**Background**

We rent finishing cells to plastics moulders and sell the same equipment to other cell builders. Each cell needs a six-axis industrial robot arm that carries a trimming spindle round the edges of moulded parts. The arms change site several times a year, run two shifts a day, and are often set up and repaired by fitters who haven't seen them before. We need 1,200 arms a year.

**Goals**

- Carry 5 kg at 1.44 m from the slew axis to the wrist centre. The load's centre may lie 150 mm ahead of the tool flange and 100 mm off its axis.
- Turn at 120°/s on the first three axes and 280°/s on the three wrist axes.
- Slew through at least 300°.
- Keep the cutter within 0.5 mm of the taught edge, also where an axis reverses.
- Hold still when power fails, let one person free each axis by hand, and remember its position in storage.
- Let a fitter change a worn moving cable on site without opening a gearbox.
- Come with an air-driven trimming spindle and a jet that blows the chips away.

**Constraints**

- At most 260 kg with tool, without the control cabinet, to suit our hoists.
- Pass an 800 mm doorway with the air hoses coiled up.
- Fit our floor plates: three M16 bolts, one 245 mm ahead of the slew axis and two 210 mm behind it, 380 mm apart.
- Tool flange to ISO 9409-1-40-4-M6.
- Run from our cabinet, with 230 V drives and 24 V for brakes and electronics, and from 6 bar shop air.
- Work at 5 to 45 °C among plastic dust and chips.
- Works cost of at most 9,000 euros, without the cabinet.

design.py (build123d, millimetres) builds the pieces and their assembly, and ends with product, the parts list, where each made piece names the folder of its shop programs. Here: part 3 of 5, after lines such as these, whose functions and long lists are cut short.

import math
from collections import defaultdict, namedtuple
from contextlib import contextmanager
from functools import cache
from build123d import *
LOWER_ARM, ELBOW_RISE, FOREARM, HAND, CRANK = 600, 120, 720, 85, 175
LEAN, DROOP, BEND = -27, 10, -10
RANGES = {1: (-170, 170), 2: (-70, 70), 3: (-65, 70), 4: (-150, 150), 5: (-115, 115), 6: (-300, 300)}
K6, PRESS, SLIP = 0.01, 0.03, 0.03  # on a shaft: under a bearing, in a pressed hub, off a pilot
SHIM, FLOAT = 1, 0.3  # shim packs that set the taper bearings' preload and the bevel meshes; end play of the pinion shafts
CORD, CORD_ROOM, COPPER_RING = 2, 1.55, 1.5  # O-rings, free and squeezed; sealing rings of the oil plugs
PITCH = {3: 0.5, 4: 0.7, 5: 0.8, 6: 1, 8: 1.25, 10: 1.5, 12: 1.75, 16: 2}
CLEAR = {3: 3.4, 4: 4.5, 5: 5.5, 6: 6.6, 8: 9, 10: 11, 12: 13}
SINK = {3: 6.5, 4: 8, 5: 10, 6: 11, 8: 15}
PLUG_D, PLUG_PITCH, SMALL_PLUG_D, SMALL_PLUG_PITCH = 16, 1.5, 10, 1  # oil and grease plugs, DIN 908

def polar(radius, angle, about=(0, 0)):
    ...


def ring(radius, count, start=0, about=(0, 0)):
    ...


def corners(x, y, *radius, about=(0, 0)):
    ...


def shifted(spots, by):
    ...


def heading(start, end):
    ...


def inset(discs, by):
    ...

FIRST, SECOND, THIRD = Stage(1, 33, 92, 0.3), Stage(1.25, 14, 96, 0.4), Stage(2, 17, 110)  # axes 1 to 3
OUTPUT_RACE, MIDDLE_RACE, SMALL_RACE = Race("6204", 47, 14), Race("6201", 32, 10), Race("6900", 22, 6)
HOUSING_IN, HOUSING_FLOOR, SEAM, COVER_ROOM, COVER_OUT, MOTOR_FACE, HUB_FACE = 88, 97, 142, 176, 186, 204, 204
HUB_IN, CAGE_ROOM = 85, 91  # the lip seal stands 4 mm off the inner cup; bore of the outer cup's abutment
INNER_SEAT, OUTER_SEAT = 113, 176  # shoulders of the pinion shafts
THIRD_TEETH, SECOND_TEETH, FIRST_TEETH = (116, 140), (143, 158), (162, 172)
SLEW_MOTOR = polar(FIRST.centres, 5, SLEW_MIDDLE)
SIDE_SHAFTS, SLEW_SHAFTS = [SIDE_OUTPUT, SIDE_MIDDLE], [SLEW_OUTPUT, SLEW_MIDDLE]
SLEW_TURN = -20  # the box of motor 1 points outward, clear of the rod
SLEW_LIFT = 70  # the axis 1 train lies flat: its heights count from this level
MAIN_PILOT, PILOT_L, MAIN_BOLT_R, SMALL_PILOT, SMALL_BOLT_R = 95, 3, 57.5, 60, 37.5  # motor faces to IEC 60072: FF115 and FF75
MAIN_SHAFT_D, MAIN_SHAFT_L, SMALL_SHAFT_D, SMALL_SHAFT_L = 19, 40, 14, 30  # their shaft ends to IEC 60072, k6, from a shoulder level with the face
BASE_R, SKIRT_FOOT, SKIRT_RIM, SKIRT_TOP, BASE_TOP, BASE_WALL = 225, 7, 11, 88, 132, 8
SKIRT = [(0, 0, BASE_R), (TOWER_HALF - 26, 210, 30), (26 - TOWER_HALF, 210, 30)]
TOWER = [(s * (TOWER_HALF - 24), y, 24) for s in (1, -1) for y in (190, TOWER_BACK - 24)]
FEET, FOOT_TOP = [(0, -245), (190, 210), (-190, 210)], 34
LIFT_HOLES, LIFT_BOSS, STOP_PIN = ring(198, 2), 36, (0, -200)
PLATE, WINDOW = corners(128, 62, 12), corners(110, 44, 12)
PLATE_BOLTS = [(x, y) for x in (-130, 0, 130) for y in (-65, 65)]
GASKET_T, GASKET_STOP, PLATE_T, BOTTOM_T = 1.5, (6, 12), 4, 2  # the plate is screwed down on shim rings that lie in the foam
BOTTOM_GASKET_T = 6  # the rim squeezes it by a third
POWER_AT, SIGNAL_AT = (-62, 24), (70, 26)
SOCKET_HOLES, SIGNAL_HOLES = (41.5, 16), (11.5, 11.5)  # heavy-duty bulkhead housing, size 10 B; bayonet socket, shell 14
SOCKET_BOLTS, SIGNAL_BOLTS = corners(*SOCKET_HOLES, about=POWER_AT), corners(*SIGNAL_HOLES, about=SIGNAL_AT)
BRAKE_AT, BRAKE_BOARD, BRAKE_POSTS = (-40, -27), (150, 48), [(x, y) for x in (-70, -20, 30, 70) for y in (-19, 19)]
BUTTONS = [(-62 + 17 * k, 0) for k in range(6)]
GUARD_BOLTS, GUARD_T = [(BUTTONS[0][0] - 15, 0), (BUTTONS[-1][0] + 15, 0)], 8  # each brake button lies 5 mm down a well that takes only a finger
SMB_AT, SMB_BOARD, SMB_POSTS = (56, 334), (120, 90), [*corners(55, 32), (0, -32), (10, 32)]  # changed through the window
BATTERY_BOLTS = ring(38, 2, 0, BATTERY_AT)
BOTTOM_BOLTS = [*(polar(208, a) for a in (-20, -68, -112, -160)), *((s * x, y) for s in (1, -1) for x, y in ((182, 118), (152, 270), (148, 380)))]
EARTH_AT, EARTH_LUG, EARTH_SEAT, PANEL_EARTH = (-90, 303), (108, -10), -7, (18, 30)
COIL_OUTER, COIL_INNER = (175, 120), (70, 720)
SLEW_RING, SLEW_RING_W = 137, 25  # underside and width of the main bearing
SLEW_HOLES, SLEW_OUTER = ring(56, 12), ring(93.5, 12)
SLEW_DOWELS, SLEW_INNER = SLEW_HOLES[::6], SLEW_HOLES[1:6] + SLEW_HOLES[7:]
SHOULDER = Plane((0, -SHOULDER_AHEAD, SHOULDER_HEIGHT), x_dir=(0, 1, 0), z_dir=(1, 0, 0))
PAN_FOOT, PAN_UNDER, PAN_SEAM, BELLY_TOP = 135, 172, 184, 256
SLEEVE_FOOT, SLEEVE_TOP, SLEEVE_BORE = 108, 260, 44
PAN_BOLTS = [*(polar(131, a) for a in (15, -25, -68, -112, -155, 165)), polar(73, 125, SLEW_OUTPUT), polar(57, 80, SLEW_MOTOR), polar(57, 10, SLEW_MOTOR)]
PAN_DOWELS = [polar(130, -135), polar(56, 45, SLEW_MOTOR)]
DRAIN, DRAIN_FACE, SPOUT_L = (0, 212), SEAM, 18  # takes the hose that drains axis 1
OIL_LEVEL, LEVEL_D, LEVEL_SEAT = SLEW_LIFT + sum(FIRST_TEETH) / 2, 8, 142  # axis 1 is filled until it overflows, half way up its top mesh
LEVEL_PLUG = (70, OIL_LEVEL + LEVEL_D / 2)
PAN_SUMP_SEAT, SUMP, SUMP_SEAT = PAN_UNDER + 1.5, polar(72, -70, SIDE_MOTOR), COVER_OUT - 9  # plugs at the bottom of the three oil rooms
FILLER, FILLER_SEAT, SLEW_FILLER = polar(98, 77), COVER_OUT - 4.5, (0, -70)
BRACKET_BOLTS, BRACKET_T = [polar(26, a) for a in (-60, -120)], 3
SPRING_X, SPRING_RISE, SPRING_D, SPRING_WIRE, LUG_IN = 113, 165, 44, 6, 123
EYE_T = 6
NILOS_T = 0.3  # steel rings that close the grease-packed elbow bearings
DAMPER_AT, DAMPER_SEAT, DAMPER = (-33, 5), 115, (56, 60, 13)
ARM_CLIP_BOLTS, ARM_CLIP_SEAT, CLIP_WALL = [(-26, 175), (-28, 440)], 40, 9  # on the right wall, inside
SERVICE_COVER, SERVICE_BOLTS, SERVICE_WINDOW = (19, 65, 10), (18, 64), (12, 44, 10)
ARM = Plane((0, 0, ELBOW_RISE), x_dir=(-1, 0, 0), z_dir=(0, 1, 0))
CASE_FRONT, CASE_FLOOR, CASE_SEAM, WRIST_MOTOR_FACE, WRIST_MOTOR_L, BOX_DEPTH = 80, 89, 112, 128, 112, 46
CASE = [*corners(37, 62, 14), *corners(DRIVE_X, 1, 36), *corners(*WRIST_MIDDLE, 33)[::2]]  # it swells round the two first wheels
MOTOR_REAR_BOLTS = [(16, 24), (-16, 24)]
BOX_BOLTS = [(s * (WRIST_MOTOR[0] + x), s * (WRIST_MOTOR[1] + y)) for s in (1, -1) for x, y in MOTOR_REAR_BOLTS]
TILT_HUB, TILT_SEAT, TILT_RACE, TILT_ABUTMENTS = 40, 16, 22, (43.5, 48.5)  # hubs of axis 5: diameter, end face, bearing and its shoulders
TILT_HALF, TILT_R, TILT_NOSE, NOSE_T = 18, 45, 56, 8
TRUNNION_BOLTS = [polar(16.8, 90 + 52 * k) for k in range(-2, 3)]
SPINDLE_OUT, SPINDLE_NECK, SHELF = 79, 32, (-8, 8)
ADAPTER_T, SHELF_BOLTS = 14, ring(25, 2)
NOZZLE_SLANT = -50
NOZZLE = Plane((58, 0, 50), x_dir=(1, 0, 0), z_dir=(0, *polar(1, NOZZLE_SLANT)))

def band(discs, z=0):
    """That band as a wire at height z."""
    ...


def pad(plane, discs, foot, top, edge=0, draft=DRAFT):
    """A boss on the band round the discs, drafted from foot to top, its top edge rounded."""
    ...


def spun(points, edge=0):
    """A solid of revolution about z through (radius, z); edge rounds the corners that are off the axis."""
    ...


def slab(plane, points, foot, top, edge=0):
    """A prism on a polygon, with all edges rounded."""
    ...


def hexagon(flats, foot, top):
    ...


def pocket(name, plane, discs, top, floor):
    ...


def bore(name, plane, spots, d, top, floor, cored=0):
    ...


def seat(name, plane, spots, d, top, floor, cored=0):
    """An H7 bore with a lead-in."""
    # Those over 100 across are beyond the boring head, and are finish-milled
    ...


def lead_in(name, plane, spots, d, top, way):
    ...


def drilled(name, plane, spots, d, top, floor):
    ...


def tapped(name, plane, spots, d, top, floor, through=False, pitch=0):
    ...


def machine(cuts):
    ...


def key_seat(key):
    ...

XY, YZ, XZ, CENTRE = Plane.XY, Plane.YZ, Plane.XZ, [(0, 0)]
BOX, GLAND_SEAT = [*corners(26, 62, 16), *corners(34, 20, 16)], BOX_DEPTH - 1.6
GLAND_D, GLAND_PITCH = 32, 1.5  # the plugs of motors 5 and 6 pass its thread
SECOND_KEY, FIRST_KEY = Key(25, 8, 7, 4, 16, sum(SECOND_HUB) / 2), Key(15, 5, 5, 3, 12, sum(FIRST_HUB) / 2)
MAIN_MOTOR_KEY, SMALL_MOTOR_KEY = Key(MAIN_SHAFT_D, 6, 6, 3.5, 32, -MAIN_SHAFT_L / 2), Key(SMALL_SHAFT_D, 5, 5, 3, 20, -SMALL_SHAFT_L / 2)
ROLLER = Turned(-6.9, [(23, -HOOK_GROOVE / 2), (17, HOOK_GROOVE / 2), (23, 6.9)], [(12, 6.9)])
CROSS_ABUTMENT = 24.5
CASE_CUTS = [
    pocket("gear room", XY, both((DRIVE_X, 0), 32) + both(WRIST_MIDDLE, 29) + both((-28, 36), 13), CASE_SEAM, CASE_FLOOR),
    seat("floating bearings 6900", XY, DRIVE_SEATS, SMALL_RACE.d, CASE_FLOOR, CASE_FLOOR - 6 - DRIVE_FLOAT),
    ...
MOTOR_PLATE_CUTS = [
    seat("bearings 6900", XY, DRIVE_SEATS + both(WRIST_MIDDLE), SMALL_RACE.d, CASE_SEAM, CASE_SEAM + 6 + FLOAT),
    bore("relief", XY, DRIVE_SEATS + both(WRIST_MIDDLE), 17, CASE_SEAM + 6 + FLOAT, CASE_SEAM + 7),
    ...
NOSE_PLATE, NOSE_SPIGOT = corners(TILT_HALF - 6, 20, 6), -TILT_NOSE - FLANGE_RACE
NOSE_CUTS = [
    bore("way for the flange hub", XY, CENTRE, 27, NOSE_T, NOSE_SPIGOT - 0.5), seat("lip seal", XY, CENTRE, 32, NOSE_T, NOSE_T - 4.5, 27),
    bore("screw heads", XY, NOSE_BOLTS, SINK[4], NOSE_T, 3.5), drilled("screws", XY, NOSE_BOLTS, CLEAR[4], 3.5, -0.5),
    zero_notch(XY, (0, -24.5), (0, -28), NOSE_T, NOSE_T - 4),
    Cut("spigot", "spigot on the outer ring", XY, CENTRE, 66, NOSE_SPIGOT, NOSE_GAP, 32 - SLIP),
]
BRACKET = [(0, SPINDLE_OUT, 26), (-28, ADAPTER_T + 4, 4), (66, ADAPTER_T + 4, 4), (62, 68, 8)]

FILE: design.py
BRACKET_CUTS = [
    seat("spindle neck", XZ, [(0, SPINDLE_OUT)], SPINDLE_NECK, SHELF[0], SHELF[1] + 0.5),
    tapped("adapter screws", XY, SHELF_BOLTS, 6, ADAPTER_T, ADAPTER_T + 15),
    tapped("spindle set screw", XY, CENTRE, 6, SPINDLE_OUT + 26, SPINDLE_OUT + 15, through=True),
    tapped("nozzle set screw", YZ, [(0, NOZZLE.origin.Z)], 6, 70, 63, through=True),
    bore("nozzle", NOZZLE, CENTRE, 12, 21, -21),
]
GUARD = [(x + math.copysign(3, x), y, 4) for x, _ in GUARD_BOLTS for y in (-7, 7)]
GUARD_CUTS = [
    bore("wells", XY, BUTTONS, 14, GUARD_T, -0.5), lead_in("wells", XY, BUTTONS, 14, GUARD_T, -1),
    bore("screw heads", XY, GUARD_BOLTS, SINK[4], GUARD_T, GUARD_T - 4), drilled("screws", XY, GUARD_BOLTS, CLEAR[4], GUARD_T - 4, -0.5),
]


def plate(plane, discs, z0, z1, cuts):
    with BuildPart() as part:
        add(pad(plane, discs, z0, z1, draft=0))
        machine(cuts)
    return part.part


def make_drive_case():
    return plate(XY, CASE, CASE_FRONT, CASE_SEAM, CASE_CUTS)


def make_motor_plate():
    return plate(XY, CASE, CASE_SEAM, WRIST_MOTOR_FACE, MOTOR_PLATE_CUTS)


def make_nose_plate():
    return plate(XY, NOSE_PLATE, NOSE_SPIGOT, NOSE_T, NOSE_CUTS)


def make_button_guard():
    return plate(XY, GUARD, 0, GUARD_T, GUARD_CUTS)


def make_tool_bracket():
    return plate(XZ, BRACKET, *SHELF, BRACKET_CUTS)


# ======== Sheet, rubber, boards and springs
CLINCH_HOLE, POST_HOLE, TRUNK_CLIP, ARM_CLIP = 6.4, 4.2, (17, 16), (13, 14)  # clips: bundle, and its distance from the screw
GASKET_HOLE, DAMPER_SLEEVE = GASKET_STOP[1] + 0.5, (6.4, 10, 6)
BASE_CLIP_BOLT = polar(COIL_OUTER[0] + TRUNK_CLIP[1], COIL_OUTER[1])
BOTTOM, FOOT_HOLE = [inset(SKIRT, 1), inset(TOWER, 1)], 49


def sheet(outlines, thickness, holes, windows=()):
    with BuildPart() as part:
        with BuildSketch():
            add([Face(band(discs)) for discs in outlines])
            for discs in windows:
                add(Face(band(discs)), mode=Mode.SUBTRACT)
            for spots, d in holes:
                with Locations(*spots):
                    Circle(d / 2, mode=Mode.SUBTRACT)
        extrude(amount=thickness)
    return part.part


def make_bottom_plate():
    holes = [(BOTTOM_BOLTS, CLEAR[6]), (FEET, FOOT_HOLE), (shifted(SMB_POSTS, SMB_AT), POST_HOLE), ([*BATTERY_BOLTS, BASE_CLIP_BOLT, EARTH_AT], CLINCH_HOLE)]
    return sheet(BOTTOM, BOTTOM_T, holes)


def make_bottom_gasket():
    return sheet(BOTTOM, BOTTOM_GASKET_T, [(BOTTOM_BOLTS, 18), (FEET, FOOT_HOLE)], [inset(discs, 17) for discs in BOTTOM])


def make_shoulder_shim():  # cut in steps of thickness, and chosen at assembly
    return sheet([[(0, 0, 49.9)]], SHIM, [(CENTRE, CAGE_ROOM)])


def make_tilt_shim():  # likewise
    return sheet([[(0, 0, 25.9)]], SHIM, [(CENTRE, TILT_ABUTMENTS[1])])


def make_trunnion_keeper():
    return sheet([[(0, 0, TILT_ABUTMENTS[0] / 2)]], BOTTOM_T, [(CENTRE, CROSS_ABUTMENT), (TRUNNION_BOLTS, CLEAR[3])])


SOCKET_THREADS = [tapped(name, XY, spots, d, PLATE_T, 0, through=True) for name, spots, d in (("power socket", SOCKET_BOLTS, 4), ("signal socket", SIGNAL_BOLTS, 3), ("earth screw", [PANEL_EARTH], 5), ("button guard", shifted(GUARD_BOLTS, BRAKE_AT), 4))]


def make_connector_plate():
    holes = [(PLATE_BOLTS, CLEAR[6]), *((cut.spots, cut.d) for cut in SOCKET_THREADS), ([SIGNAL_AT], 21), (shifted(BUTTONS, BRAKE_AT), 10), (shifted(BRAKE_POSTS, BRAKE_AT), POST_HOLE)]
    return sheet([PLATE], PLATE_T, holes, [corners(30, 15, 3, about=POWER_AT)])


def make_connector_gasket():
    return sheet([PLATE], GASKET_T, [(PLATE_BOLTS, GASKET_HOLE)], [WINDOW])


def make_service_cover():
    return sheet([corners(*SERVICE_COVER)], BOTTOM_T, [(corners(*SERVICE_BOLTS), CLEAR[6])])


def make_lifting_eye():
    return sheet([[(-21, 72, 4), (21, 72, 4), (-21, -12, 4), (21, -12, 4)]], EYE_T, [(CENTRE, CLEAR[8]), ([(0, 50)], 30)])


def make_box_plate():
    return sheet([BOX], BOTTOM_T, [(BOX_BOLTS, CLEAR[5])], [corners(12, 15, 3, about=(0, y)) for y in (38, -38)])


def make_bearing_keeper():
    return sheet([[(0, 0, 21.5)]], BOTTOM_T, [(CENTRE, CLEAR[5])])


COIL_LEVEL = SKIRT_FOOT + TRUNK_CLIP[0] / 2 + 1.5
BRACKET_Y = TRUNK_CLIP[0] / 2 + 1.5 - COIL_INNER[0]
BRACKET_CLIP = SLEEVE_FOOT - COIL_LEVEL - TRUNK_CLIP[1] - 5  # it hangs from the sleeve, and leads the spiral's inner end 5 mm over the plate
BRACKET_SIZE = (40, -17, BRACKET_CLIP + 22)  # width, end of the foot, height


def make_cable_bracket():
    t, (wide, foot, high) = BRACKET_T, BRACKET_SIZE
    with BuildPart() as bracket:
        with BuildSketch(YZ) as side:
            Polygon((BRACKET_Y, 0), (foot, 0), (foot, t), (BRACKET_Y + t, t), (BRACKET_Y + t, high), (BRACKET_Y, high), align=None)
            fillet(side.vertices().sort_by_distance((BRACKET_Y + t, t))[0], t)
            fillet(side.vertices().sort_by_distance((BRACKET_Y, 0))[0], 2 * t)
        extrude(amount=wide / 2, both=True)
        machine([bore("screws", XY, BRACKET_BOLTS, CLEAR[5], t, 0), bore("clinch nut", XZ, [(0, BRACKET_CLIP)], CLINCH_HOLE, -BRACKET_Y, -BRACKET_Y - t)])
    return bracket.part


def make_damper():
    with BuildPart() as damper:
        add(pad(XY, corners(DAMPER[0] / 2 - 6, DAMPER[1] / 2 - 6, 6), 0, DAMPER[2], 2))
        add(spun([(0, 0), (5, 0), (5.2, 7), (9.5, 7), (10, DAMPER[2]), (0, DAMPER[2])]), mode=Mode.SUBTRACT)
    return damper.part


BUNG_L, BUNG_COLLAR, BUNG_SLIT = 16, (28, 4), 2


def make_sleeve_bung():  # it is opened at its slit and laid round the harness; the sleeve squeezes it shut
    r, hole, (collar, t) = SLEEVE_BORE / 2, TRUNK_CLIP[0] / 2, BUNG_COLLAR
    with BuildPart() as bung:
        add(spun([(hole, -BUNG_L), (r - 1, -BUNG_L), (r + 0.3, 2 - BUNG_L), (r + 0.6, 0), (collar - 0.2, 0), (collar, t), (hole - 0.4, t)]))
        add(pad(XY, [(0, y, BUNG_SLIT / 2) for y in (0, -collar - 2)], -BUNG_L, t, draft=1), mode=Mode.SUBTRACT)
    return bung.part


BOARD_T = 1.6
BRAKE_AMPS = {1: 0.45, 2: 0.45, 3: 0.45, 4: 0.3, 5: 0.25, 6: 0.25}
BRAKE_PINS = ["+24V", *(f"BRAKE{axis}" for axis in RANGES), "RELEASE", *["GND"] * 8]
LINK_PINS = ["+24V", "GND", "TX+", "TX-", "RX+", "RX-"]
MOTOR_AMPS, CORE_COLOURS = {1: 3, 2: 3, 3: 3, 4: 1.4, 5: 1, 6: 1}, ("white", "brown", "green", "yellow", "grey", "pink")
RESOLVER_NETS = {axis: ["EXC+", "EXC-", f"SIN{axis}", "VREF", f"COS{axis}", "VREF"] for axis in RANGES}


def board(size, posts):
    with BuildPart() as part:
        with BuildSketch():
            Rectangle(*size)
            with Locations(*posts):
                Circle(1.6, mode=Mode.SUBTRACT)
        extrude(amount=BOARD_T)
    return part.part


def make_measurement_board():
    return board(SMB_BOARD, SMB_POSTS)


def make_brake_board():
    return board(BRAKE_BOARD, BRAKE_POSTS)


SPRING_SPAN = math.dist(polar(LOWER_ARM, 90 + LEAN), (0, SPRING_RISE))
SPRING_OVER = ROLLER.outside[1][0] / 2 + SPRING_WIRE / 2  # each hook lies this far beyond its pin
SPRING_LENGTH, SPRING_FREE, SPRING_COILS = round(SPRING_SPAN + 2 * SPRING_OVER, 2), 420, 56


def make_balancing_spring():
    with BuildPart() as spring:
        hook = (SPRING_D - SPRING_WIRE) / 2
        with BuildSketch(XY.offset(2 * hook - 4.5)):
            Circle(SPRING_D / 2)
            Circle(SPRING_D / 2 - SPRING_WIRE, mode=Mode.SUBTRACT)
        extrude(amount=SPRING_LENGTH - 4 * hook + 9)
        with Locations((0, 0, hook), (0, 0, SPRING_LENGTH - hook)):
            Torus(hook, SPRING_WIRE / 2 - 0.01, rotation=(90, 0, 0))
        add(slab(XY, corners(SPRING_D, SPRING_D), 0, SPRING_LENGTH), mode=Mode.INTERSECT)
    return spring.part


# ======== Bought parts
CAP_HEAD = {3: (5.5, 2.5), 4: (7, 3), 5: (8.5, 4), 6: (10, 5), 8: (13, 6), 10: (16, 8)}
BUTTON_HEAD = {3: (5.7, 2), 5: (9.5, 3), 6: (10.5, 4)}


def make_screw(standard, d, length):
    r, (head, key), high = d / 2, (BUTTON_HEAD if standard == "ISO7380" else CAP_HEAD)[d], {"ISO4762": d, "ISO7380": 0.55 * d, "ISO4026": 0}[standard]
    top = {"ISO4762": [(head / 2, 0), (head / 2, 0.9 * d), (head / 2 - 0.1 * d, d)], "ISO7380": [(head / 2, 0), (head / 2, 0.08 * d), (0.45 * head, 0.22 * d), (0.26 * head, high)], "ISO4026": []}[standard]
    with BuildPart() as screw:
        add(spun([(0, -length), (0.8 * r, -length), (r, 0.2 * r - length), (r, 0), *top, (0, high)]))
        add(hexagon(key if high else r, high - 0.5 * d, high), mode=Mode.SUBTRACT)
    return screw.part


def make_ring(bore_d, outer_d, width):
    with BuildPart() as part:
        with BuildSketch():
            Circle(outer_d / 2)
            Circle(bore_d / 2, mode=Mode.SUBTRACT)
        extrude(amount=width)
    return part.part


def make_round(points):
    with BuildPart() as part:
        add(spun(points))
    return part.part


def make_dowel(d, length):
    return make_round([(0, 0), (d / 2 - 0.6, 0), (d / 2, 0.6), (d / 2, length - 0.6), (d / 2 - 0.6, length), (0, length)])


def make_key(key):
    with BuildPart() as part:
        with BuildSketch():
            SlotOverall(key.length, key.width)
        extrude(amount=key.height)
    return part.part


def make_thin_nut(d, flats):
    height, corner, bevel = d / 2, flats * 7 / 12, flats / 16
    with BuildPart() as nut:
        add(hexagon(flats, 0, height))
        add(spun([(d / 2, 0), (flats / 2, 0), (corner, bevel), (corner, height - bevel), (flats / 2, height), (d / 2, height)]), mode=Mode.INTERSECT)
    return nut.part


def make_o_ring(bore_d):
    with BuildPart() as part:
        Torus((bore_d + CORD) / 2, CORD / 2)
    return part.part


def make_bore_circlip():
    with BuildPart() as clip:
        with BuildSketch():
            Circle(18.5)
            with Locations((0, -0.7)):
                Circle(15.8, mode=Mode.SUBTRACT)
            with Locations(*(polar(15.7, -90 + a) for a in (22, -22))):
                Circle(2.5)
                Circle(1.25, mode=Mode.SUBTRACT)
            Rectangle(6.8, 20, align=(Align.CENTER, Align.MAX), mode=Mode.SUBTRACT)
        extrude(amount=1.5)
    return clip.part


def make_circlip():
    with BuildPart() as clip:
        with BuildSketch():
            with Locations((0, 0.4)):
                Circle(7.6)
            Circle(5.75, mode=Mode.SUBTRACT)
            Rectangle(2.4, 9, align=(Align.CENTER, Align.MAX), mode=Mode.SUBTRACT)
        extrude(amount=1)
    return clip.part


BEARINGS = {
    "6204": ("BEARING 6204", 20, 47, 14, 106), "6201": ("BEARING 6201", 12, 32, 10, 37), "6900": ("BEARING 6900", 10, 22, 6, 10),
    "6204-2RS": ("sealed ball bearing 6204-2RS, 20 x 47 x 14, greased for life", 20, 47, 14, 110), "6201-2RS": ("sealed ball bearing 6201-2RS, 12 x 32 x 10, greased for life", 12, 32, 10, 38),
    "6901": ("BEARING 6901", 12, 24, 6, 11), "6001": ("BEARING 6001", 12, 28, 8, 22), "7002": ("angular contact ball bearing 7002, 15 x 32 x 9, 25 degrees, flush ground for pairs", 15, 32, 9, 30),
    "61808": ("thin section ball bearing 61808-2RS, 40 x 52 x 7", 40, 52, 7, 34), "61816": ("thin section ball bearing 61816-2RS, 80 x 100 x 10", 80, 100, 10, 150),
    "71818": ("angular contact ball bearing 71818, 90 x 115 x 13", 90, 115, 13, 280), "71819": ("angular contact ball bearing 71819, 95 x 120 x 13", 95, 120, 13, 295),
    "GE20": ("sealed spherical plain bearing GE20 UK-2RS, 20 x 35 x 16, maintenance-free", 20, 35, 16, 65),
    "32914": ("taper roller bearing 32914, 70 x 100 x 20", 70, 100, 20, 490), "32006": ("taper roller bearing 32006, 30 x 55 x 17", 30, 55, 17, 170),
}


def make_bearing(kind):
    """Inner and outer ring, standing on z = 0; a taper bearing on the back of its outer ring."""
    _, bore_d, outer_d, w, _ = BEARINGS[kind]
    a, b, c, play = bore_d / 2, outer_d / 2, 0.3, 0.02
    at = lambda share: a + share * (b - a)
    low, high = (2, w - 2) if kind == "GE20" else (0, 0.78 * w) if kind[0] == "3" else (0, w)
    if kind == "GE20":
        race = [(at(0.4), low), (at(0.58), 0.4 * w), (at(0.58), 0.6 * w), (at(0.4), high)]
        inner, outer = [(at(0.25), 0), *race, (at(0.25), w)], race
    elif kind[0] == "3":
        race = [(at(0.66), 0.1 * w), (at(0.86), high)]
        inner, outer = [(at(0.25), 0), (at(0.25), 0.1 * w), *race, (at(0.5), 0.88 * w), (at(0.5), w)], [(at(0.66), 0), *race]
    else:
        race = [(at(0.32), 0.3 * w), (at(0.26), 0.42 * w), (at(0.26), 0.58 * w), (at(0.32), 0.7 * w)]
        inner, outer = [(at(0.32), 0), *race, (at(0.32), w)], [(at(0.7), 0), (at(0.7), c), (at(0.32), c), *race, (at(0.32), w - c), (at(0.7), w - c), (at(0.7), w)]
    return (make_round([(a + c, w), (a, w - c), (a, c), (a + c, 0), *inner]),
            make_round([(b - c, high), (b, high - c), (b, low + c), (b - c, low), *((r + play, z) for r, z in outer)]))


# Drawn cup needle bearings: shaft, outside, width, needle diameter, needles, cup wall, grams of cup and needles
Needles = namedtuple("Needles", "bore d width needle count wall grams")
HK0808, HK1512 = Needles(8, 12, 8, 1.5, 15, 0.5, (1.49, 1.22)), Needles(15, 21, 12, 2, 20, 1, (6.05, 4.95))


def make_needle_bearing_cup(size):
    with BuildPart() as cup:
        Cylinder(size.d / 2, size.width)
        fillet(cup.edges().filter_by(GeomType.CIRCLE), 0.8 * size.wall)  # drawn and rolled over
        Cylinder(size.d / 2 - size.wall, size.width - 2 * size.wall, mode=Mode.SUBTRACT)
        Cylinder(size.bore / 2 + 0.2 * size.needle, size.width, mode=Mode.SUBTRACT)  # the lips keep the cage in
    return Pos(0, 0, size.width / 2) * cup.part


def make_needle_bearing_needles(size):
    middle, room = (size.bore + size.needle) / 2, size.width - 2 * size.wall
    with BuildPart() as needles:
        Cylinder(middle + 0.25 * size.needle, room - 0.2)  # the cage
        Cylinder(middle - 0.2 * size.needle, room, mode=Mode.SUBTRACT)
        with PolarLocations(middle, size.count):
            Cylinder(size.needle / 2 - 0.01, room - 0.4 * size.needle - 0.6)
    return Pos(0, 0, size.width / 2) * needles.part


def make_main_bearing(outer):
    w, play = SLEW_RING_W, 0.02 * outer
    lip, edge, way, holes = (75, 105, -1, SLEW_OUTER) if outer else (73, 45, 1, SLEW_HOLES)
    with BuildPart() as part:
        add(spun([(edge + way, 0), (lip, 0), (lip, 6), (74 + play, 6.5), (80 + play, w / 2), (74 + play, w - 6.5), (lip, w - 6), (lip, w), (edge + way, w), (edge, w - 1), (edge, 1)]))
        machine([bore("", XY, holes, CLEAR[8], w, 0), bore("", XY, holes, 14, 0, 8.6)])
    return part.part


def make_lip_seal(shaft, outer_d, w):
    """Its closed side lies on z = 0."""
    r, h = shaft / 2, (outer_d - shaft) / 2
    return make_round([(r + a * h, b * w) for a, b in ((0.93, 0), (1, 0.1), (1, 0.9), (0.93, 1), (0.74, 1), (0.74, 0.28), (0.32, 0.28), (0.36, 0.9), (0.2, 0.95), (0, 0.76), (0, 0.68), (0.18, 0.28), (0.2, 0))])


def make_nilos_ring():
    """Clamped on the cone at z = 0; its lip runs on the face of the cup."""
    t, lip = NILOS_T, -3.72
    return make_round([(15.05, 0), (25, 0), (26.3, -1.3), (26.3, lip), (26.3 + t, lip), (26.3 + t, -1.2), (25.1, t), (15.05, t)])


def make_screw_plug(d, collar, length):
    with BuildPart() as plug:
        add(spun([(0, -length), (d / 2 - 1, -length), (d / 2, 1 - length), (d / 2, 0), (collar / 2, 0), (collar / 2, 2.5), (collar / 2 - 0.5, 3), (0, 3)]))
        add(hexagon(d / 2, -3, 3), mode=Mode.SUBTRACT)
    return plug.part


def rotor_outline(shaft, pack, length, play=0):
    """Shaft, magnet pack, brake disc and resolver rotor; with play, the room that they turn in."""
    r, air, end = shaft / 2 + play, 10 * play, length + 20 * play
    return [(r, 14 - play), (pack + air, 14 - play), (pack + air, 0.6 * length + play), (r, 0.6 * length + play), (r, 0.7 * length - air), (1.2 * pack + air, 0.7 * length - air), (1.2 * pack + air, 0.73 * length + air),
            (r, 0.73 * length + air), (r, 0.9 * length - air), (0.55 * pack + air, 0.9 * length - air), (0.55 * pack + air, end), (0, end)]


MAIN_ROTOR, ROLL_ROTOR, WRIST_ROTOR = (25, 27, 140), (17, 17, 160), (17, 17, 102)
MAIN_MOTOR_L, MAIN_SOCKETS = 152, [(88, 20, 108), (88, -20, 108)]  # power, resolver
ROLL_MOTOR_L, ROLL_SOCKETS = 222, [(15, -68, 164), (-15, -68, 164)]
WRIST_SOCKET = (0, 0, WRIST_MOTOR_L + 7)


def make_rotor(size, length, key):
    r = (key.shaft + K6) / 2
    with BuildPart() as rotor:
        add(spun([(0, -length), (r - 0.4, -length), (r, 0.4 - length), (r, 0), (size[0] / 2, 0), *rotor_outline(*size)]))
        machine([key_seat(key)])
    return rotor.part


def hollow_motor(size, bolt_r, d):
    r, recess = size[0] / 2, 4  # the shaft's shoulder stands free in the pilot
    add(spun([(0, -9), (r + recess, -9), (r + recess, 1), (r + 0.03, 1), *rotor_outline(*size, 0.03)]), mode=Mode.SUBTRACT)
    machine([bore("", XY, ring(bolt_r, 4, 45), CLEAR[d], 13, 0)])


def make_main_motor():
    box = [(0, 0, 58), (86, 28, 24), (86, -28, 24)]
    with BuildPart() as motor:
        add(pad(XY, corners(27, 27, 25), 12, 120, draft=0))
        machine([bore("", XY, ring(MAIN_BOLT_R + 4, 4, 45), 24, 120, 12)])
        add([pad(XY, corners(40, 40, 12), 0, 12, draft=0), pad(XY, [(0, 0, (MAIN_PILOT - SLIP) / 2)], -PILOT_L, 0, draft=0)])
        add([pad(XY, box, 120, MAIN_MOTOR_L - 9, draft=0), pad(XY, inset(box, 0.8), MAIN_MOTOR_L - 9, MAIN_MOTOR_L, 5), pad(XY, [(0, 0, 24)], MAIN_MOTOR_L, MAIN_MOTOR_L + 6, 3)])
        add([pad(XY, [(*spot, 3.5)], MAIN_MOTOR_L, MAIN_MOTOR_L + 2, 1) for spot in ((-22, 42), (-22, -42), (52, 44), (52, -44), (98, 0))])  # the lid's screws
        add([pad(XY, [(x, y, r)], z, 120, draft=0) for (x, y, z), r in zip(MAIN_SOCKETS, (13, 7))])
        machine([bore("ways for the driver", XY, ring(MAIN_BOLT_R, 4, 45), 9, MAIN_MOTOR_L, 120)])
        hollow_motor(MAIN_ROTOR, MAIN_BOLT_R, 8)
    return motor.part


def small_motor(size, length):
    add(pad(XY, corners(24, 24, 10), 8, length, draft=0))
    machine([bore("", XY, ring(SMALL_BOLT_R + 4, 4, 45), 18, length, 8)])
    add([pad(XY, corners(28, 28, 7), 0, 8, draft=0), pad(XY, [(0, 0, (SMALL_PILOT - SLIP) / 2)], -2.5, 0, draft=0)])
    hollow_motor(size, SMALL_BOLT_R, 5)


def make_roll_motor():
    box = [(s * 24, y, 16) for s in (1, -1) for y in (28, -74)]
    with BuildPart() as motor:
        small_motor(ROLL_ROTOR, 174)
        add([pad(XY, box, 174, ROLL_MOTOR_L - 9, draft=0), pad(XY, inset(box, 0.8), ROLL_MOTOR_L - 9, ROLL_MOTOR_L, 5)])
        add([pad(XY, [(x, y, r)], z, 174, draft=0) for (x, y, z), r in zip(ROLL_SOCKETS, (10, 7))])
        machine([bore("ways for the driver", XY, ring(SMALL_BOLT_R, 4, 45), 7, ROLL_MOTOR_L, 174)])
    return motor.part


def make_wrist_motor():
    with BuildPart() as motor:
        small_motor(WRIST_ROTOR, WRIST_MOTOR_L)
        add(slab(XY, corners(13.5, 7, about=(0, 7)), WRIST_MOTOR_L, WRIST_MOTOR_L + 12))
        add([pad(XY, [(x, y, 3)], 8, WRIST_MOTOR_L - 4, 2, draft=0) for x, y in corners(34, 14)])  # ribs
        machine([bore("", XY, MOTOR_REAR_BOLTS, 5, WRIST_MOTOR_L, WRIST_MOTOR_L - 13)])
    return motor.part


def make_cable_clip(bundle, reach, foot=3):
    """Screwed down at the origin; the bundle runs along y."""
    high = bundle / 2 + 1.5
    with BuildPart() as clip:
        with BuildSketch(XZ):
            with Locations((-reach, high)):
                Circle(high)
            Polygon((-reach, 0), (6, 0), (6, foot), (-reach, foot), align=None)
            with Locations((-reach, high)):
                Circle(bundle / 2, mode=Mode.SUBTRACT)
        extrude(amount=6, both=True)
        Cylinder((5 if foot > 3 else CLEAR[5]) / 2, 20, mode=Mode.SUBTRACT)
    return clip.part


GLAND_H = 26


def make_gland():
    r = GLAND_D / 2
    with BuildPart() as gland:
        add([spun([(0, -8), (r, -8), (r, 0), (r + 1, 0), (r + 1, 18), (12, GLAND_H), (0, GLAND_H)]), hexagon(36, 0, 10)])
        machine([bore("conduit", XY, CENTRE, 16.7, GLAND_H, 6), bore("wires", XY, CENTRE, 15, 6, -8)])
    return gland.part


SOCKET_EARTH = (24, 0, -14)  # screw terminal of the leading earth contact, which is one with the shell


def make_power_socket():
    with BuildPart() as socket:
        add([pad(XY, corners(42.5, 17.5, 4), 0, 4, draft=0), pad(XY, corners(32.5, 17.5, 4), 4, 29, draft=0), pad(XY, corners(29, 14, 3), -14, 0, draft=0)])
        add([pad(XZ, [(x, 18, 3)], -26, 26, draft=0) for x in (-20, 20)])
        machine([pocket("", XY, corners(29, 14, 3), 29, 22), bore("", XY, [(5 * i - 15, 4.6 * j - 11.5) for i in range(7) for j in range(6)], 3, 22, 12), bore("", XY, corners(*SOCKET_HOLES), CLEAR[4], 4, 0)])
    return socket.part


def make_signal_socket():
    with BuildPart() as socket:
        add([pad(XY, corners(12, 12, 3.5), 0, 3, draft=0), pad(XY, [(0, 0, 10)], -14, 16, draft=0)])
        machine([bore("", XY, CENTRE, 16, 16, 6), bore("", XY, corners(*SIGNAL_HOLES), CLEAR[3], 3, 0)])
    return socket.part


def make_battery():
    with BuildPart() as battery:
        add([pad(XY, corners(26, 22, 4), 0, 18, 3), pad(XY, corners(40, 3, 5), 0, 3, draft=0)])
        machine([bore("", XY, ring(38, 2), CLEAR[5], 3, 0)])
    return battery.part


KNOB_TOP, HOSE_CLIP = 72, (10, 12)


def make_regulator():
    with BuildPart() as regulator:
        add(pad(XY, corners(28, 22, 4, about=(0, -6)), 0, 24, 2, draft=0))
        add([pad(XZ, [(0, 13, 12)], -20, -KNOB_TOP, 3, 1), pad(XY, [(0, -8, 14)], 24, 34, 2)])
        machine([bore("", XY, ring(22, 2), CLEAR[5], 24, 0), bore("", XZ, [(0, 13)], 5, -KNOB_TOP, 10 - KNOB_TOP)])
    return regulator.part


SPINDLE_TOP, NOZZLE_HEAD = 108, 30
SPINDLE_MOTOR = [(18.5, 19.97), (6.03, 19.97), (6.03, -24), (13, -24), (SPINDLE_NECK / 2 - 0.02, -18), (SPINDLE_NECK / 2 - 0.02, SHELF[1]), (24, SHELF[1]), (31, 16),
                 (31, 60), (26, 67), (9, 69), (9, 98), (6, 100), (6, SPINDLE_TOP), (0, SPINDLE_TOP), (0, 58.03), (18.5, 58.03)]
SPINDLE_ROTOR = [(0, -68), (4, -62), (4, -50), (3, -49), (3, -42), (7, -42), (9, -39), (9, -27), (6, -27), (6, 20), (18, 20), (18, 58), (0, 58)]
JET_ROOT, JET_BEND, JET_TIP, JET_TUBE, BURR_AT = -46, 15, 20, (6, 3), -59  # the jet tube: where its bend starts, its radius, its straight end, outside and bore
NOZZLE_MOUTH, JET_SOCKET = -42, -34  # it is screwed in, turned to aim and locked by a nut
NOZZLE_BODY = [(3, JET_SOCKET), (3, NOZZLE_MOUTH), (5, NOZZLE_MOUTH), (5.98, NOZZLE_MOUTH + 3), (5.98, 24), (2.5, 24), (2.5, JET_SOCKET)]


def jet_path():
    """The tube leaves the body along its axis, and is bent until it points at the middle of the burr."""
    burr = NOZZLE.to_local_coords(Vector(0, BURR_AT, SPINDLE_OUT))
    centre, aim = (JET_BEND, JET_ROOT), (math.hypot(burr.X, burr.Y), burr.Z)
    last = heading(centre, aim) - math.degrees(math.acos(JET_BEND / math.dist(centre, aim)))
    bend = [polar(JET_BEND, a, centre) for a in (-180, (last - 180) / 2, last)]
    *arc, tip = [(*polar(r, heading((0, 0), (burr.X, burr.Y))), z) for r, z in (*bend, polar(JET_TIP, last + 90, bend[-1]))]
    return Wire([Edge.make_three_point_arc(*arc), Edge.make_line(arc[-1], tip)])


def make_jet_tube():
    with BuildPart() as tube:
        with BuildSketch(XY.offset(JET_ROOT)) as section:
            Circle(JET_TUBE[0] / 2)
            Circle(JET_TUBE[1] / 2, mode=Mode.SUBTRACT)
        sweep(path=jet_path())
        extrude(section.sketch, JET_SOCKET - 1 - JET_ROOT)
    return tube.part


def make_nozzle():
    """Its hose socket swivels on a ball."""
    with BuildPart() as nozzle:
        add(spun(NOZZLE_BODY))
        with Locations(Pos(0, 0, NOZZLE_HEAD) * Rot(-NOZZLE_SLANT, 0, 0)):
            Sphere(9)
            Cylinder(6.5, 14, align=(Align.CENTER, Align.CENTER, Align.MIN))
    return nozzle.part


# ======== Assembly: each call places copies, gives them their body and joins, and adds their step to the order
ORANGE = "#e8590f paint"
IRON, CAST_ALU, ALU, GEAR_STEEL, TOUGH_STEEL, C45, SHEET = "ductile iron", "aluminium A356", "aluminium 6061-T6", "case-hardening steel 16MnCr5", "alloy steel 42CrMo4", "steel C45", "mild steel S235"

MADE = {
    (IRON, ORANGE): ["Base", "Gear pan", "Turret", "Left gear cover", "Right gear cover", "Crank", "Parallel rod", "Hub cap", "Bearing carrier"],
    (CAST_ALU, ORANGE): ["Lower arm", "Elbow housing", "Elbow cover", "Connection box", "Wrist housing"],
    (ALU, ORANGE): ["Arm tube", "Drive case", "Motor plate", "Tilt body", "Nose plate", "Wrist cover", "Inspection cover"],
    (ALU, "aluminium"): ["Tool adapter", "Tool bracket"],
    (TOUGH_STEEL, "steel"): ["Shoulder wheel", "Slew wheel", "Roll wheel", "Drive shaft", "Coupling", "Trunnion"],
    (GEAR_STEEL, "ground steel"): ["Output pinion shaft", "Middle pinion shaft", "Second wheel", "First wheel", "Main motor pinion", "Small motor pinion", "Roll pinion shaft", "Roll first wheel",
                                   "Wrist pinion shaft", "Wrist first wheel", "Drive wheel", "Bevel pinion", "Tilt wheel", "Cross wheel", "Cross shaft", "Flange spindle", "Seal sleeve", "Roll input shaft", "Roll input wheel"],
    (TOUGH_STEEL, ORANGE): ["Stop pin", "Rod pin"],
    (C45, ORANGE): ["Elbow shaft", "Rod spacer"],
    (C45, "zinc steel"): ["Spring pin", "Crank pin", "Tool flange"],
    (C45, "steel"): ["Cable sleeve", "Spindle spacer", "Spindle sleeve", "Tube nut", "Pressure ring"],
    (ALU, "black paint"): ["Button guard"],
    (SHEET, ORANGE): ["Service cover", "Bottom plate", "Connector plate", "Lifting eye", "Box plate", "Cable bracket"],
    (SHEET, "steel"): ["Bearing keeper", "Trunnion keeper", "Shoulder shim", "Tilt shim"],
    ("phosphor bronze", "bronze"): ["Spring roller"],
    ("spring steel", ORANGE): ["Balancing spring"],
    ("foam", "black rubber"): ["Connector gasket", "Bottom gasket"],
    ("rubber NBR", "black rubber"): ["Damper", "Sleeve bung"],
    ("FR4", "green"): ["Measurement board", "Brake board"],
}
PIECES = {name: {"folder": name.lower().replace(" ", "_"), "material": material, "finish": finish} for (material, finish), names in MADE.items() for name in names}
PLACES, SHAPES, BODIES, BODY_OF = defaultdict(list), {}, defaultdict(list, base=[]), {}
JOINS, JOINTS, COUPLES, STEPS = [], [], [], [[]]
FLIP = Rot(0, 180, 0)


def point(place, *at):
    return list((place * Pos(*at)).position) if at else list(place.position)


def way_of(place, way):
    return list((place * Pos(way if isinstance(way, tuple) else (0, 0, way))).position - place.position)


def thread(d, pitch, spot, z0, z1, male=False, plane=XY):
    return {"male": male, "d": d, "pitch": pitch, "from": point(plane.location, *spot, z0), "to": point(plane.location, *spot, z1)}


def threads(name, cuts=(), piece=None):
    PIECES[name]["threads"] = [thread(c.d, c.pitch, s, c.top, c.floor, plane=c.plane) for c in cuts if c.kind == "tap" for s in c.spots]
    PIECES[name]["threads"] += [thread(d, pitch, (0, 0), z0, z1, all(s[0] != d for s in piece.inside)) for d, pitch, z0, z1 in (piece.threads if piece else ())]


def buy(name, bought, make, *sizes, **words):
    if name not in PIECES:
        PIECES[name], SHAPES[name] = {"bought": bought, **words}, make(*sizes)
    return name


def place_copy(name, place, body, into=None, by="press"):
    PLACES[name].append(place)
    copy = f"{name}-{len(PLACES[name])}"
    BODIES[body].append(copy)
    BODY_OF[copy] = body
    if into:
        JOINS.append([copy, into, by])
    return copy


def step(names, place, way=1, travel=60):
    STEPS[-1].append({"put": names, "from": way_of(place, way), "travel": travel} if STEPS[-1] else {"put": names})


def put(name, places, body, way=1, travel=60, into=None, by="press"):
    """way: where the copies come from, in their own frame; a number is along z."""
    places = places if isinstance(places, list) else [places]
    names = [place_copy(name, p, body, into, by) for p in places]
    step(names, places[0], way, travel)
    return names[0]


def comes_by(frame, *moves):
    """What was put last comes in by these moves, counted from its place outward."""
    STEPS[-1][-1] = {"put": STEPS[-1][-1]["put"], "path": [way_of(frame, move) for move in moves]}


@contextmanager
def bench(name, place, way=1, travel=100):
    """What is put inside is built aside, and then fitted as one."""
    STEPS.append([])
    yield
    steps = STEPS.pop()
    STEPS[0].insert(sum("group" in s for s in STEPS[0]), {"group": name, "steps": steps})
    step(["@" + name], place, way, travel)


def on(frame, spots, z, side=1):
    return [frame * Pos(*spot, z) * (FLIP if side < 0 else Pos()) for spot in spots]


PAINTED = {(8, 40), (8, 22), (8, 20), (6, 18), (5, 16), (5, 25), (5, 45), (3, 10), (10, 10)}  # screws that stand outside, and are painted with the arm


def screws(d, length, places, body, standard="ISO4762", grade=""):
    # All screws and nuts go in with thread locker, which is not listed as a join
    kind, looks = {"ISO4762": "Screw", "ISO7380": "Button screw", "ISO4026": "Set screw"}[standard], {"finish": ORANGE} if (d, length) in PAINTED else {}
    return put(buy(f"{kind} M{d}x{length}", f"{standard} M{d}x{length} {grade}".strip(), make_screw, standard, d, length, **looks), places, body, 1, length + 3)


def dowels(d, length, places, into):
    put(buy(f"Dowel {d}x{length}", f"ISO2338 {d}x{length}", make_dowel, d, length), places, BODY_OF[into], 1, length + 3, into)


def hard_dowels(d, length, places, into, by="press"):
    name = buy(f"Hardened dowel {d}x{length}", f"hardened dowel pin {d} m6 x {length}, steel, ISO 8734", make_dowel, d + K6, length, material="bearing steel 100Cr6", finish="ground steel")
    return put(name, places, BODY_OF[into], 1, length + 3, into, by)


def fit_key(key, place, shaft):
    size = f"{key.width}x{key.height}x{key.length}"
    name = buy(f"Key {size}", f"parallel key DIN6885 A {size}" + ", low form (part 3)" * (key.height < key.width - 1), make_key, key, material=C45, finish="bright steel")
    put(name, place * Plane((key.floor, 0, key.at), x_dir=(0, 0, 1), z_dir=(1, 0, 0)).location, BODY_OF[shaft], 1, 8, shaft)


def bearing_rings(kind):
    bought, *_, grams = BEARINGS[kind]
    return [buy(f"Bearing {kind} {side} ring", bought, lambda: make_bearing(kind)[k], material="bearing steel 100Cr6", finish="ground steel", grams=round(grams * (0.7 if k != (kind[0] == "3") else 0.3))) for k, side in enumerate(("inner", "outer"))]


def bearing(kind, place, shaft, housing, way=1, travel=40, bodies=None):
    """bodies: of shaft and housing, where these are not placed yet. An outer ring that floats is joined to no housing."""
    step([place_copy(ring_name, place, body or BODY_OF[host], host) for ring_name, host, body in zip(bearing_rings(kind), (shaft, housing), bodies or (None, None))], place, way, travel)


def needle_bearing(name, size, place, housing, travel):
    bought, body = f"drawn cup needle bearing HK{size.bore:02}{size.width:02}, {size.bore} x {size.d} x {size.width}", BODY_OF[housing]
    cup = buy(name, bought, make_needle_bearing_cup, size, material="case-hardened sheet steel", finish="bright steel", grams=size.grams[0])
    needles = buy(f"{name} needles", bought, make_needle_bearing_needles, size, material="bearing steel 100Cr6 needles in a steel cage", finish="bright steel", grams=size.grams[1])
    step([place_copy(cup, place, body, housing), place_copy(needles, place, body)], place, 1, travel)


def lip_seal(size, place, into, way=1, travel=70):
    text = "x".join(map(str, size))
    put(buy(f"Lip seal {text}", f"rotary shaft seal {text}, type A, nbr", make_lip_seal, *size, material="rubber NBR", finish="black rubber"), place, BODY_OF[into], way, travel, into)


def washer(name, bought, sizes, place, body):
    put(buy(name, bought, make_ring, *sizes, material=SHEET, finish="zinc steel"), place, body, 1, 25)


def shim(bore_d, outer_d, place, body, way=1, travel=25):
    """Made up at assembly from rings of 0.1 to 1 mm."""
    put(buy(f"Shim {bore_d}x{outer_d}", f"shim ring {bore_d} x {outer_d} x {SHIM}, steel, DIN 988", make_ring, bore_d + 0.1, outer_d - 0.2, SHIM, material=SHEET, finish="steel"), place, body, way, travel)


def sealing_ring(d, place, body):
    """Gives the places of what is screwed down on it."""
    t = COPPER_RING if d > 10 else 1
    put(buy(f"Sealing ring {d}", f"flat sealing ring DIN 7603 {d} x {d + 4} x {t}, copper, for M{d}", make_ring, d + 0.2, d + 4, t, material="copper", finish="copper"), place, body, 1, 20)
    return [p * Pos(0, 0, t) for p in place]


def o_ring(bore_d, place, body, way=1):
    put(buy(f"O-ring {bore_d}x{CORD}", f"ORING {bore_d}x{CORD}", make_o_ring, bore_d, material="rubber NBR"), place, body, way, 20)


def small_plug(places, body):
    size = (SMALL_PLUG_D, SMALL_PLUG_PITCH)
    name = buy("Grease plug", "screw plug DIN908 M10x1, steel, hexagon socket 5", make_screw_plug, SMALL_PLUG_D, 14, 8, material=SHEET, finish="blackened steel", threads=[thread(*size, (0, 0), 0, -8, True)])
    put(name, places, body, 1, 12)


def buffers(places, body):
    outline = [(0, -10), (3, -10), (3, 0), (10, 0), (10, 8), (8, 10), (0, 10)]
    return put(buy("Rubber buffer", "rubber buffer 20 x 10 with stud M6 x 10", make_round, outline, material="rubber", finish="black rubber", threads=[thread(6, 1, (0, 0), 0, -10, True)]), places, body, 1, 20)


def earth_screw(name, place, body, piece="Earth screw", length=8):
    """The ring terminal lies under its head, and its wire leaves along x."""
    screw = put(buy(piece, f"ISO4762 M5x{length}", make_screw, "ISO4762", 5, length), place * Pos(0, 0, 1), body, 1, 12)
    EARTHS[name] = {"on": screw, "by": "ring M5", "at": point(place), "out": way_of(place, (1, 0, 0)), "row": way_of(place, 1)}


def clinch(name, places, into, way=1):
    shape = [(2.5, -0.9), (3.2, -0.9), (3.2, 0), (4.35, 0), (4.35, 2), (2.5, 2)]
    put(buy("Clinch nut M5", name, make_round, shape) if name == "CLINCH M5" else buy("Standoff M3x14", name, make_ring, 3, POST_HOLE, POST_L), places, BODY_OF[into], way, 20, into)


def cable_clip(size, place, body, path=None, screw=10):
    """Gives the hold that it offers the harness. One that comes in along a path is screwed from outside, through the wall."""
    name, looks = f"Cable clip {size[0]}", {"material": "PA6", "finish": "black plastic"}
    if path:
        copy = put(buy(name, f"nylon cable clamp {size[0]} mm with M5 brass insert", make_cable_clip, *size, 7, threads=[thread(5, PITCH[5], (0, 0), 0, 7)], **looks), place, body)
        comes_by(place, *path)
        screws(5, 16, on(place, CENTRE, -CLIP_WALL, -1), body)
    else:
        copy = put(buy(name, f"nylon P-clip {size[0]} mm, M5", make_cable_clip, *size, **looks), place, body, 1, 12)
        screws(5, screw, on(place, CENTRE, 3), body)
    return {"by": copy, "at": point(place, -size[1], 0, size[0] / 2 + 1.5), "along": way_of(place, (0, 1, 0))}


def hinge(name, fixed, moves, place, way=1, **words):
    JOINTS.append({"name": name, "type": "hinge", "on": fixed, "moves": moves, "at": point(place), "axis": way_of(place, way), **words})


Gear = namedtuple("Gear", "copy joint spot angle")


def meshed(wheel, stage, spot):
    """The angle at which a pinion at that spot lies in the wheel's teeth."""
    line = heading(wheel.spot, spot)
    return line + 180 + 180 / stage.pinion - (wheel.angle - line) * stage.ratio


def countershaft(joint, frame, spot, driven, stage, pieces, key, body, way=1, wheel_from=1, sign=-1):
    """A pinion shaft with its key and wheel, in mesh with the driven wheel."""
    angle = meshed(driven, stage, spot)
    place = frame * Pos(*spot) * Rot(0, 0, angle)
    with bench(joint, frame, way):
        shaft = put(pieces[0], place, joint)
        fit_key(key, place, shaft)
        wheel = put(pieces[1], place, joint, wheel_from, 60, shaft)
    hinge(joint, body, joint, place * Pos(0, 0, key.at))
    COUPLES.append({"follows": joint, "drive": driven.joint, "ratio": sign * stage.ratio, "between": [shaft, driven.copy]})
    return Gear(wheel, joint, spot, angle)


MOTORS = {  # what is ordered, grams, case, rotor
    "Main": ("AC servo motor 230 V, 1.1 kW, 3.8 Nm, 3000 rpm, 3 A, with keyed 19 mm shaft, shaft seal, resolver, thermistor and 24 V spring brake", 7200, make_main_motor, MAIN_ROTOR),
    "Roll": ("AC servo motor 230 V, 400 W, 1.27 Nm, 3000 rpm, 1.4 A, with keyed 14 mm shaft, resolver, thermistor and 24 V spring brake", 3000, make_roll_motor, ROLL_ROTOR),
    "Wrist": ("AC servo motor 230 V, 250 W, 0.64 Nm, 3800 rpm rated and 6000 at most, 1 A, with keyed 14 mm shaft, resolver, thermistor and 24 V spring brake", 1700, make_wrist_motor, WRIST_ROTOR),
}
MOTOR_OF = {}


def motor(axis, kind, frame, spot, z, turned_by, driven, stage, body, side=1):
    bought, grams, make, size = MOTORS[kind]
    main, joint = kind == "Main", f"motor {axis}"
    key, length, pinion = (MAIN_MOTOR_KEY, MAIN_SHAFT_L, "Main motor pinion") if main else (SMALL_MOTOR_KEY, SMALL_SHAFT_L, "Small motor pinion")
    face = frame * Pos(*spot, z)
    place, spin = (face * Rot(0, 0, a) * Rot(180 * (side < 0), 0, 0) for a in (turned_by, meshed(driven, stage, spot)))
    rear = {"threads": [thread(5, PITCH[5], b, WRIST_MOTOR_L, WRIST_MOTOR_L - 13) for b in MOTOR_REAR_BOLTS]} if kind == "Wrist" else {}
    if main:
        o_ring(MAIN_PILOT - 2 * CORD, place * Pos(0, 0, -PILOT_L - CORD_ROOM / 2), body)
    with bench(joint, place, 1, 60):
        case = place_copy(buy(f"{kind} motor", bought, make, finish=ORANGE, material=ALU, grams=0.75 * grams, **rear), place, body)
        rotor = place_copy(buy(f"{kind} motor rotor", bought, make_rotor, size, length, key, finish="steel", material=C45, grams=0.25 * grams), spin, joint)
        step([case, rotor], place)
        fit_key(key, spin, rotor)
        gear = put(pinion, spin, joint, -1, length + 5, rotor, "glue")
    for x, y in ring(MAIN_BOLT_R if main else SMALL_BOLT_R, 4, 45):
        screws(*((8, 22) if main else (5, 16)), on(place, [(x, y)], 12 if main else 8), body)
        if kind != "Wrist":  # it slips in under the connection box
            comes_by(place, 95 if main else 160, (x / 3, y / 3, 0))
    hinge(joint, body, joint, face)
    COUPLES.append({"follows": joint, "drive": driven.joint, "ratio": -stage.ratio, "between": [gear, driven.copy]})
    MOTOR_OF[axis] = (case, rotor, place)


def main_train(axis, frame, wheel, output, middle, sign, way):
    """The two pinion shafts of axis 1, 2 or 3; gives the wheel that the motor drives."""
    second = countershaft(f"output shaft {axis}", frame, output, wheel, THIRD, ("Output pinion shaft", "Second wheel"), SECOND_KEY, "turret", way, sign=sign)
    return countershaft(f"middle shaft {axis}", frame, middle, second, SECOND, ("Middle pinion shaft", "First wheel"), FIRST_KEY, "turret", way)


def train_bearings(axis, frame, shafts, housing, outer, way, seals=""):
    """The bearings at the inner or the outer ends of those shafts."""
    for race, spot, shaft in zip((OUTPUT_RACE, MIDDLE_RACE), shafts, ("Output", "Middle")):
        place = frame * Pos(*spot, OUTER_SEAT if outer else INNER_SEAT - race.width)
        bearing(race.bearing + seals, place, f"{shaft} pinion shaft-{axis}", housing, way, 80, (f"{shaft.lower()} shaft {axis}", "turret"))


def reverse_last(count):
    """These steps are done in the other order."""
    STEPS[-1][-count:] = STEPS[-1][-count:][::-1]


POST_L = 14
FLOOR, SLEEVE_TURN = Location(), Rot(0, 0, COIL_INNER[1] + 90)
PIVOT = Pos(SHOULDER.origin)
LOWER, CRANKED = PIVOT * Rot(LEAN, 0, 0), PIVOT * Rot(DROOP, 0, 0)
ROD = Pos(point(CRANKED, 0, CRANK, 0)) * Rot(LEAN, 0, 0)
UPPER = Pos(point(LOWER, 0, 0, LOWER_ARM)) * Rot(DROOP, 0, 0)
FORE = UPPER * ARM.location
WRIST = FORE * Pos(0, 0, -FOREARM)
TILT = WRIST * Rot(-BEND, 0, 0)
FLANGE = TILT * Pos(0, 0, -HAND) * FLIP
HOLDS, HOSE_HOLDS, EARTHS = {}, {}, {}


def across(frame, side=1):
    """A frame whose z runs along the given frame's x, to that side."""
    return frame * YZ.location * (FLIP if side < 0 else Pos())


def oil_plug(place):
    name = buy("Oil plug", "screw plug DIN908 M16x1.5, steel, hexagon socket 8", make_screw_plug, PLUG_D, 21, 12, material=SHEET, finish="blackened steel", threads=[thread(PLUG_D, PLUG_PITCH, (0, 0), 0, -12, True)])
    put(name, sealing_ring(PLUG_D, place, "turret"), "turret", 1, 20)


def build_axis_1():
    # The gears of axes 1 to 3 run in oil. Seams and shaft faces are closed with anaerobic sealant, which is not listed as a join
    frame, shafts = Pos(0, 0, SLEW_LIFT), SLEW_SHAFTS
    base = put("Base", FLOOR, "base")
    put("Stop pin", Pos(*STOP_PIN), "base", into=base)
    dowels(8, 50, on(FLOOR, SLEW_DOWELS, SLEW_RING - 13), base)
    with bench("gearbox", FLOOR, 1, 120):
        turret = put("Turret", FLOOR, "turret")
        sleeve = put("Cable sleeve", SLEEVE_TURN, "turret", -1, 60, turret)
        train_bearings(1, frame, shafts, turret, True, -1, "-2RS")  # these two stand above the oil, and keep their own grease
        with bench("slew wheel", frame, -1, 120):
            wheel = put("Slew wheel", frame, "base")
            lip_seal((60, 80, 8), frame * Pos(0, 0, THIRD_TEETH[1] - 8), wheel)
        first = main_train(1, frame, Gear(wheel, "axis 1", (0, 0), 0), *shafts, 1, -1)
        reverse_last(3)
        dowels(8, 20, on(FLOOR, PAN_DOWELS, PAN_SEAM + 10, -1), turret)
        with bench("pan", FLOOR, -1):
            pan = put("Gear pan", FLOOR, "turret")
            lip_seal((130, 160, 12), Pos(0, 0, PAN_SEAM - 16), pan)
            small_plug(sealing_ring(SMALL_PLUG_D, on(FLOOR, [SLEW_MOTOR], PAN_SUMP_SEAT, -1), "turret"), "turret")
            rings = [buy(f"Main bearing {side} ring", "sealed crossed roller ring RU148, 90 x 210 x 25, counterbored holes in both rings, static 76.8 kN", make_main_bearing, k, material="bearing steel 100Cr6", finish="ground steel", grams=grams) for k, (side, grams) in enumerate((("inner", 2000), ("outer", 2900)))]
            step([place_copy(name, Pos(0, 0, SLEW_RING), body) for name, body in zip(rings, ("base", "turret"))], FLOOR, -1)
            screws(8, 30, on(FLOOR, SLEW_OUTER, SLEW_RING + 8.6, -1), "turret")
        train_bearings(1, frame, shafts, pan, False, -1)
        reverse_last(3)
        screws(8, 25, on(FLOOR, PAN_BOLTS, PAN_UNDER + 2, -1), "turret")
    screws(8, 60, on(FLOOR, SLEW_INNER, BASE_TOP - 13, -1), "base")
    motor(1, "Main", frame, SLEW_MOTOR, MOTOR_FACE, SLEW_TURN, first, FIRST, "turret")
    spout = [(5, -12), (PLUG_D / 2, -12), (PLUG_D / 2, 0), (17, 0), (17, SPOUT_L - 1), (16, SPOUT_L), (PLUG_D / 2, SPOUT_L), (PLUG_D / 2, 3), (5, 3)]
    ends = [thread(PLUG_D, PLUG_PITCH, (0, 0), 0, -12, True), thread(PLUG_D, PLUG_PITCH, (0, 0), SPOUT_L, 3)]
    name = buy("Drain spout", "threaded extension M16x1.5, male and female, 18 long", make_round, spout, material=SHEET, finish=ORANGE, threads=ends)
    put(name, sealing_ring(PLUG_D, on(across(FLOOR), [DRAIN], DRAIN_FACE), "turret"), "turret", 1, 20)
    oil_plug(on(across(FLOOR), [DRAIN], DRAIN_FACE + COPPER_RING + SPOUT_L))
    small_plug(sealing_ring(SMALL_PLUG_D, on(across(FLOOR), [LEVEL_PLUG], -LEVEL_SEAT, -1), "turret"), "turret")
    oil_plug(on(FLOOR, [SLEW_FILLER], SLEEVE_TOP))
    hung = Pos(0, 0, SLEEVE_FOOT) * SLEEVE_TURN * FLIP
    with bench("cable bracket", hung, 1, 120):
        bracket = put("Cable bracket", hung, "turret")
        face = hung * Pos(0, BRACKET_Y, BRACKET_CLIP) * XZ.location * Rot(0, 0, -90)
        clinch("CLINCH M5", on(face, CENTRE, -BRACKET_T, -1), bracket)
        HOLDS["bracket"] = cable_clip(TRUNK_CLIP, face, "turret")
    screws(5, 10, on(hung, BRACKET_BOLTS, BRACKET_T), "turret")
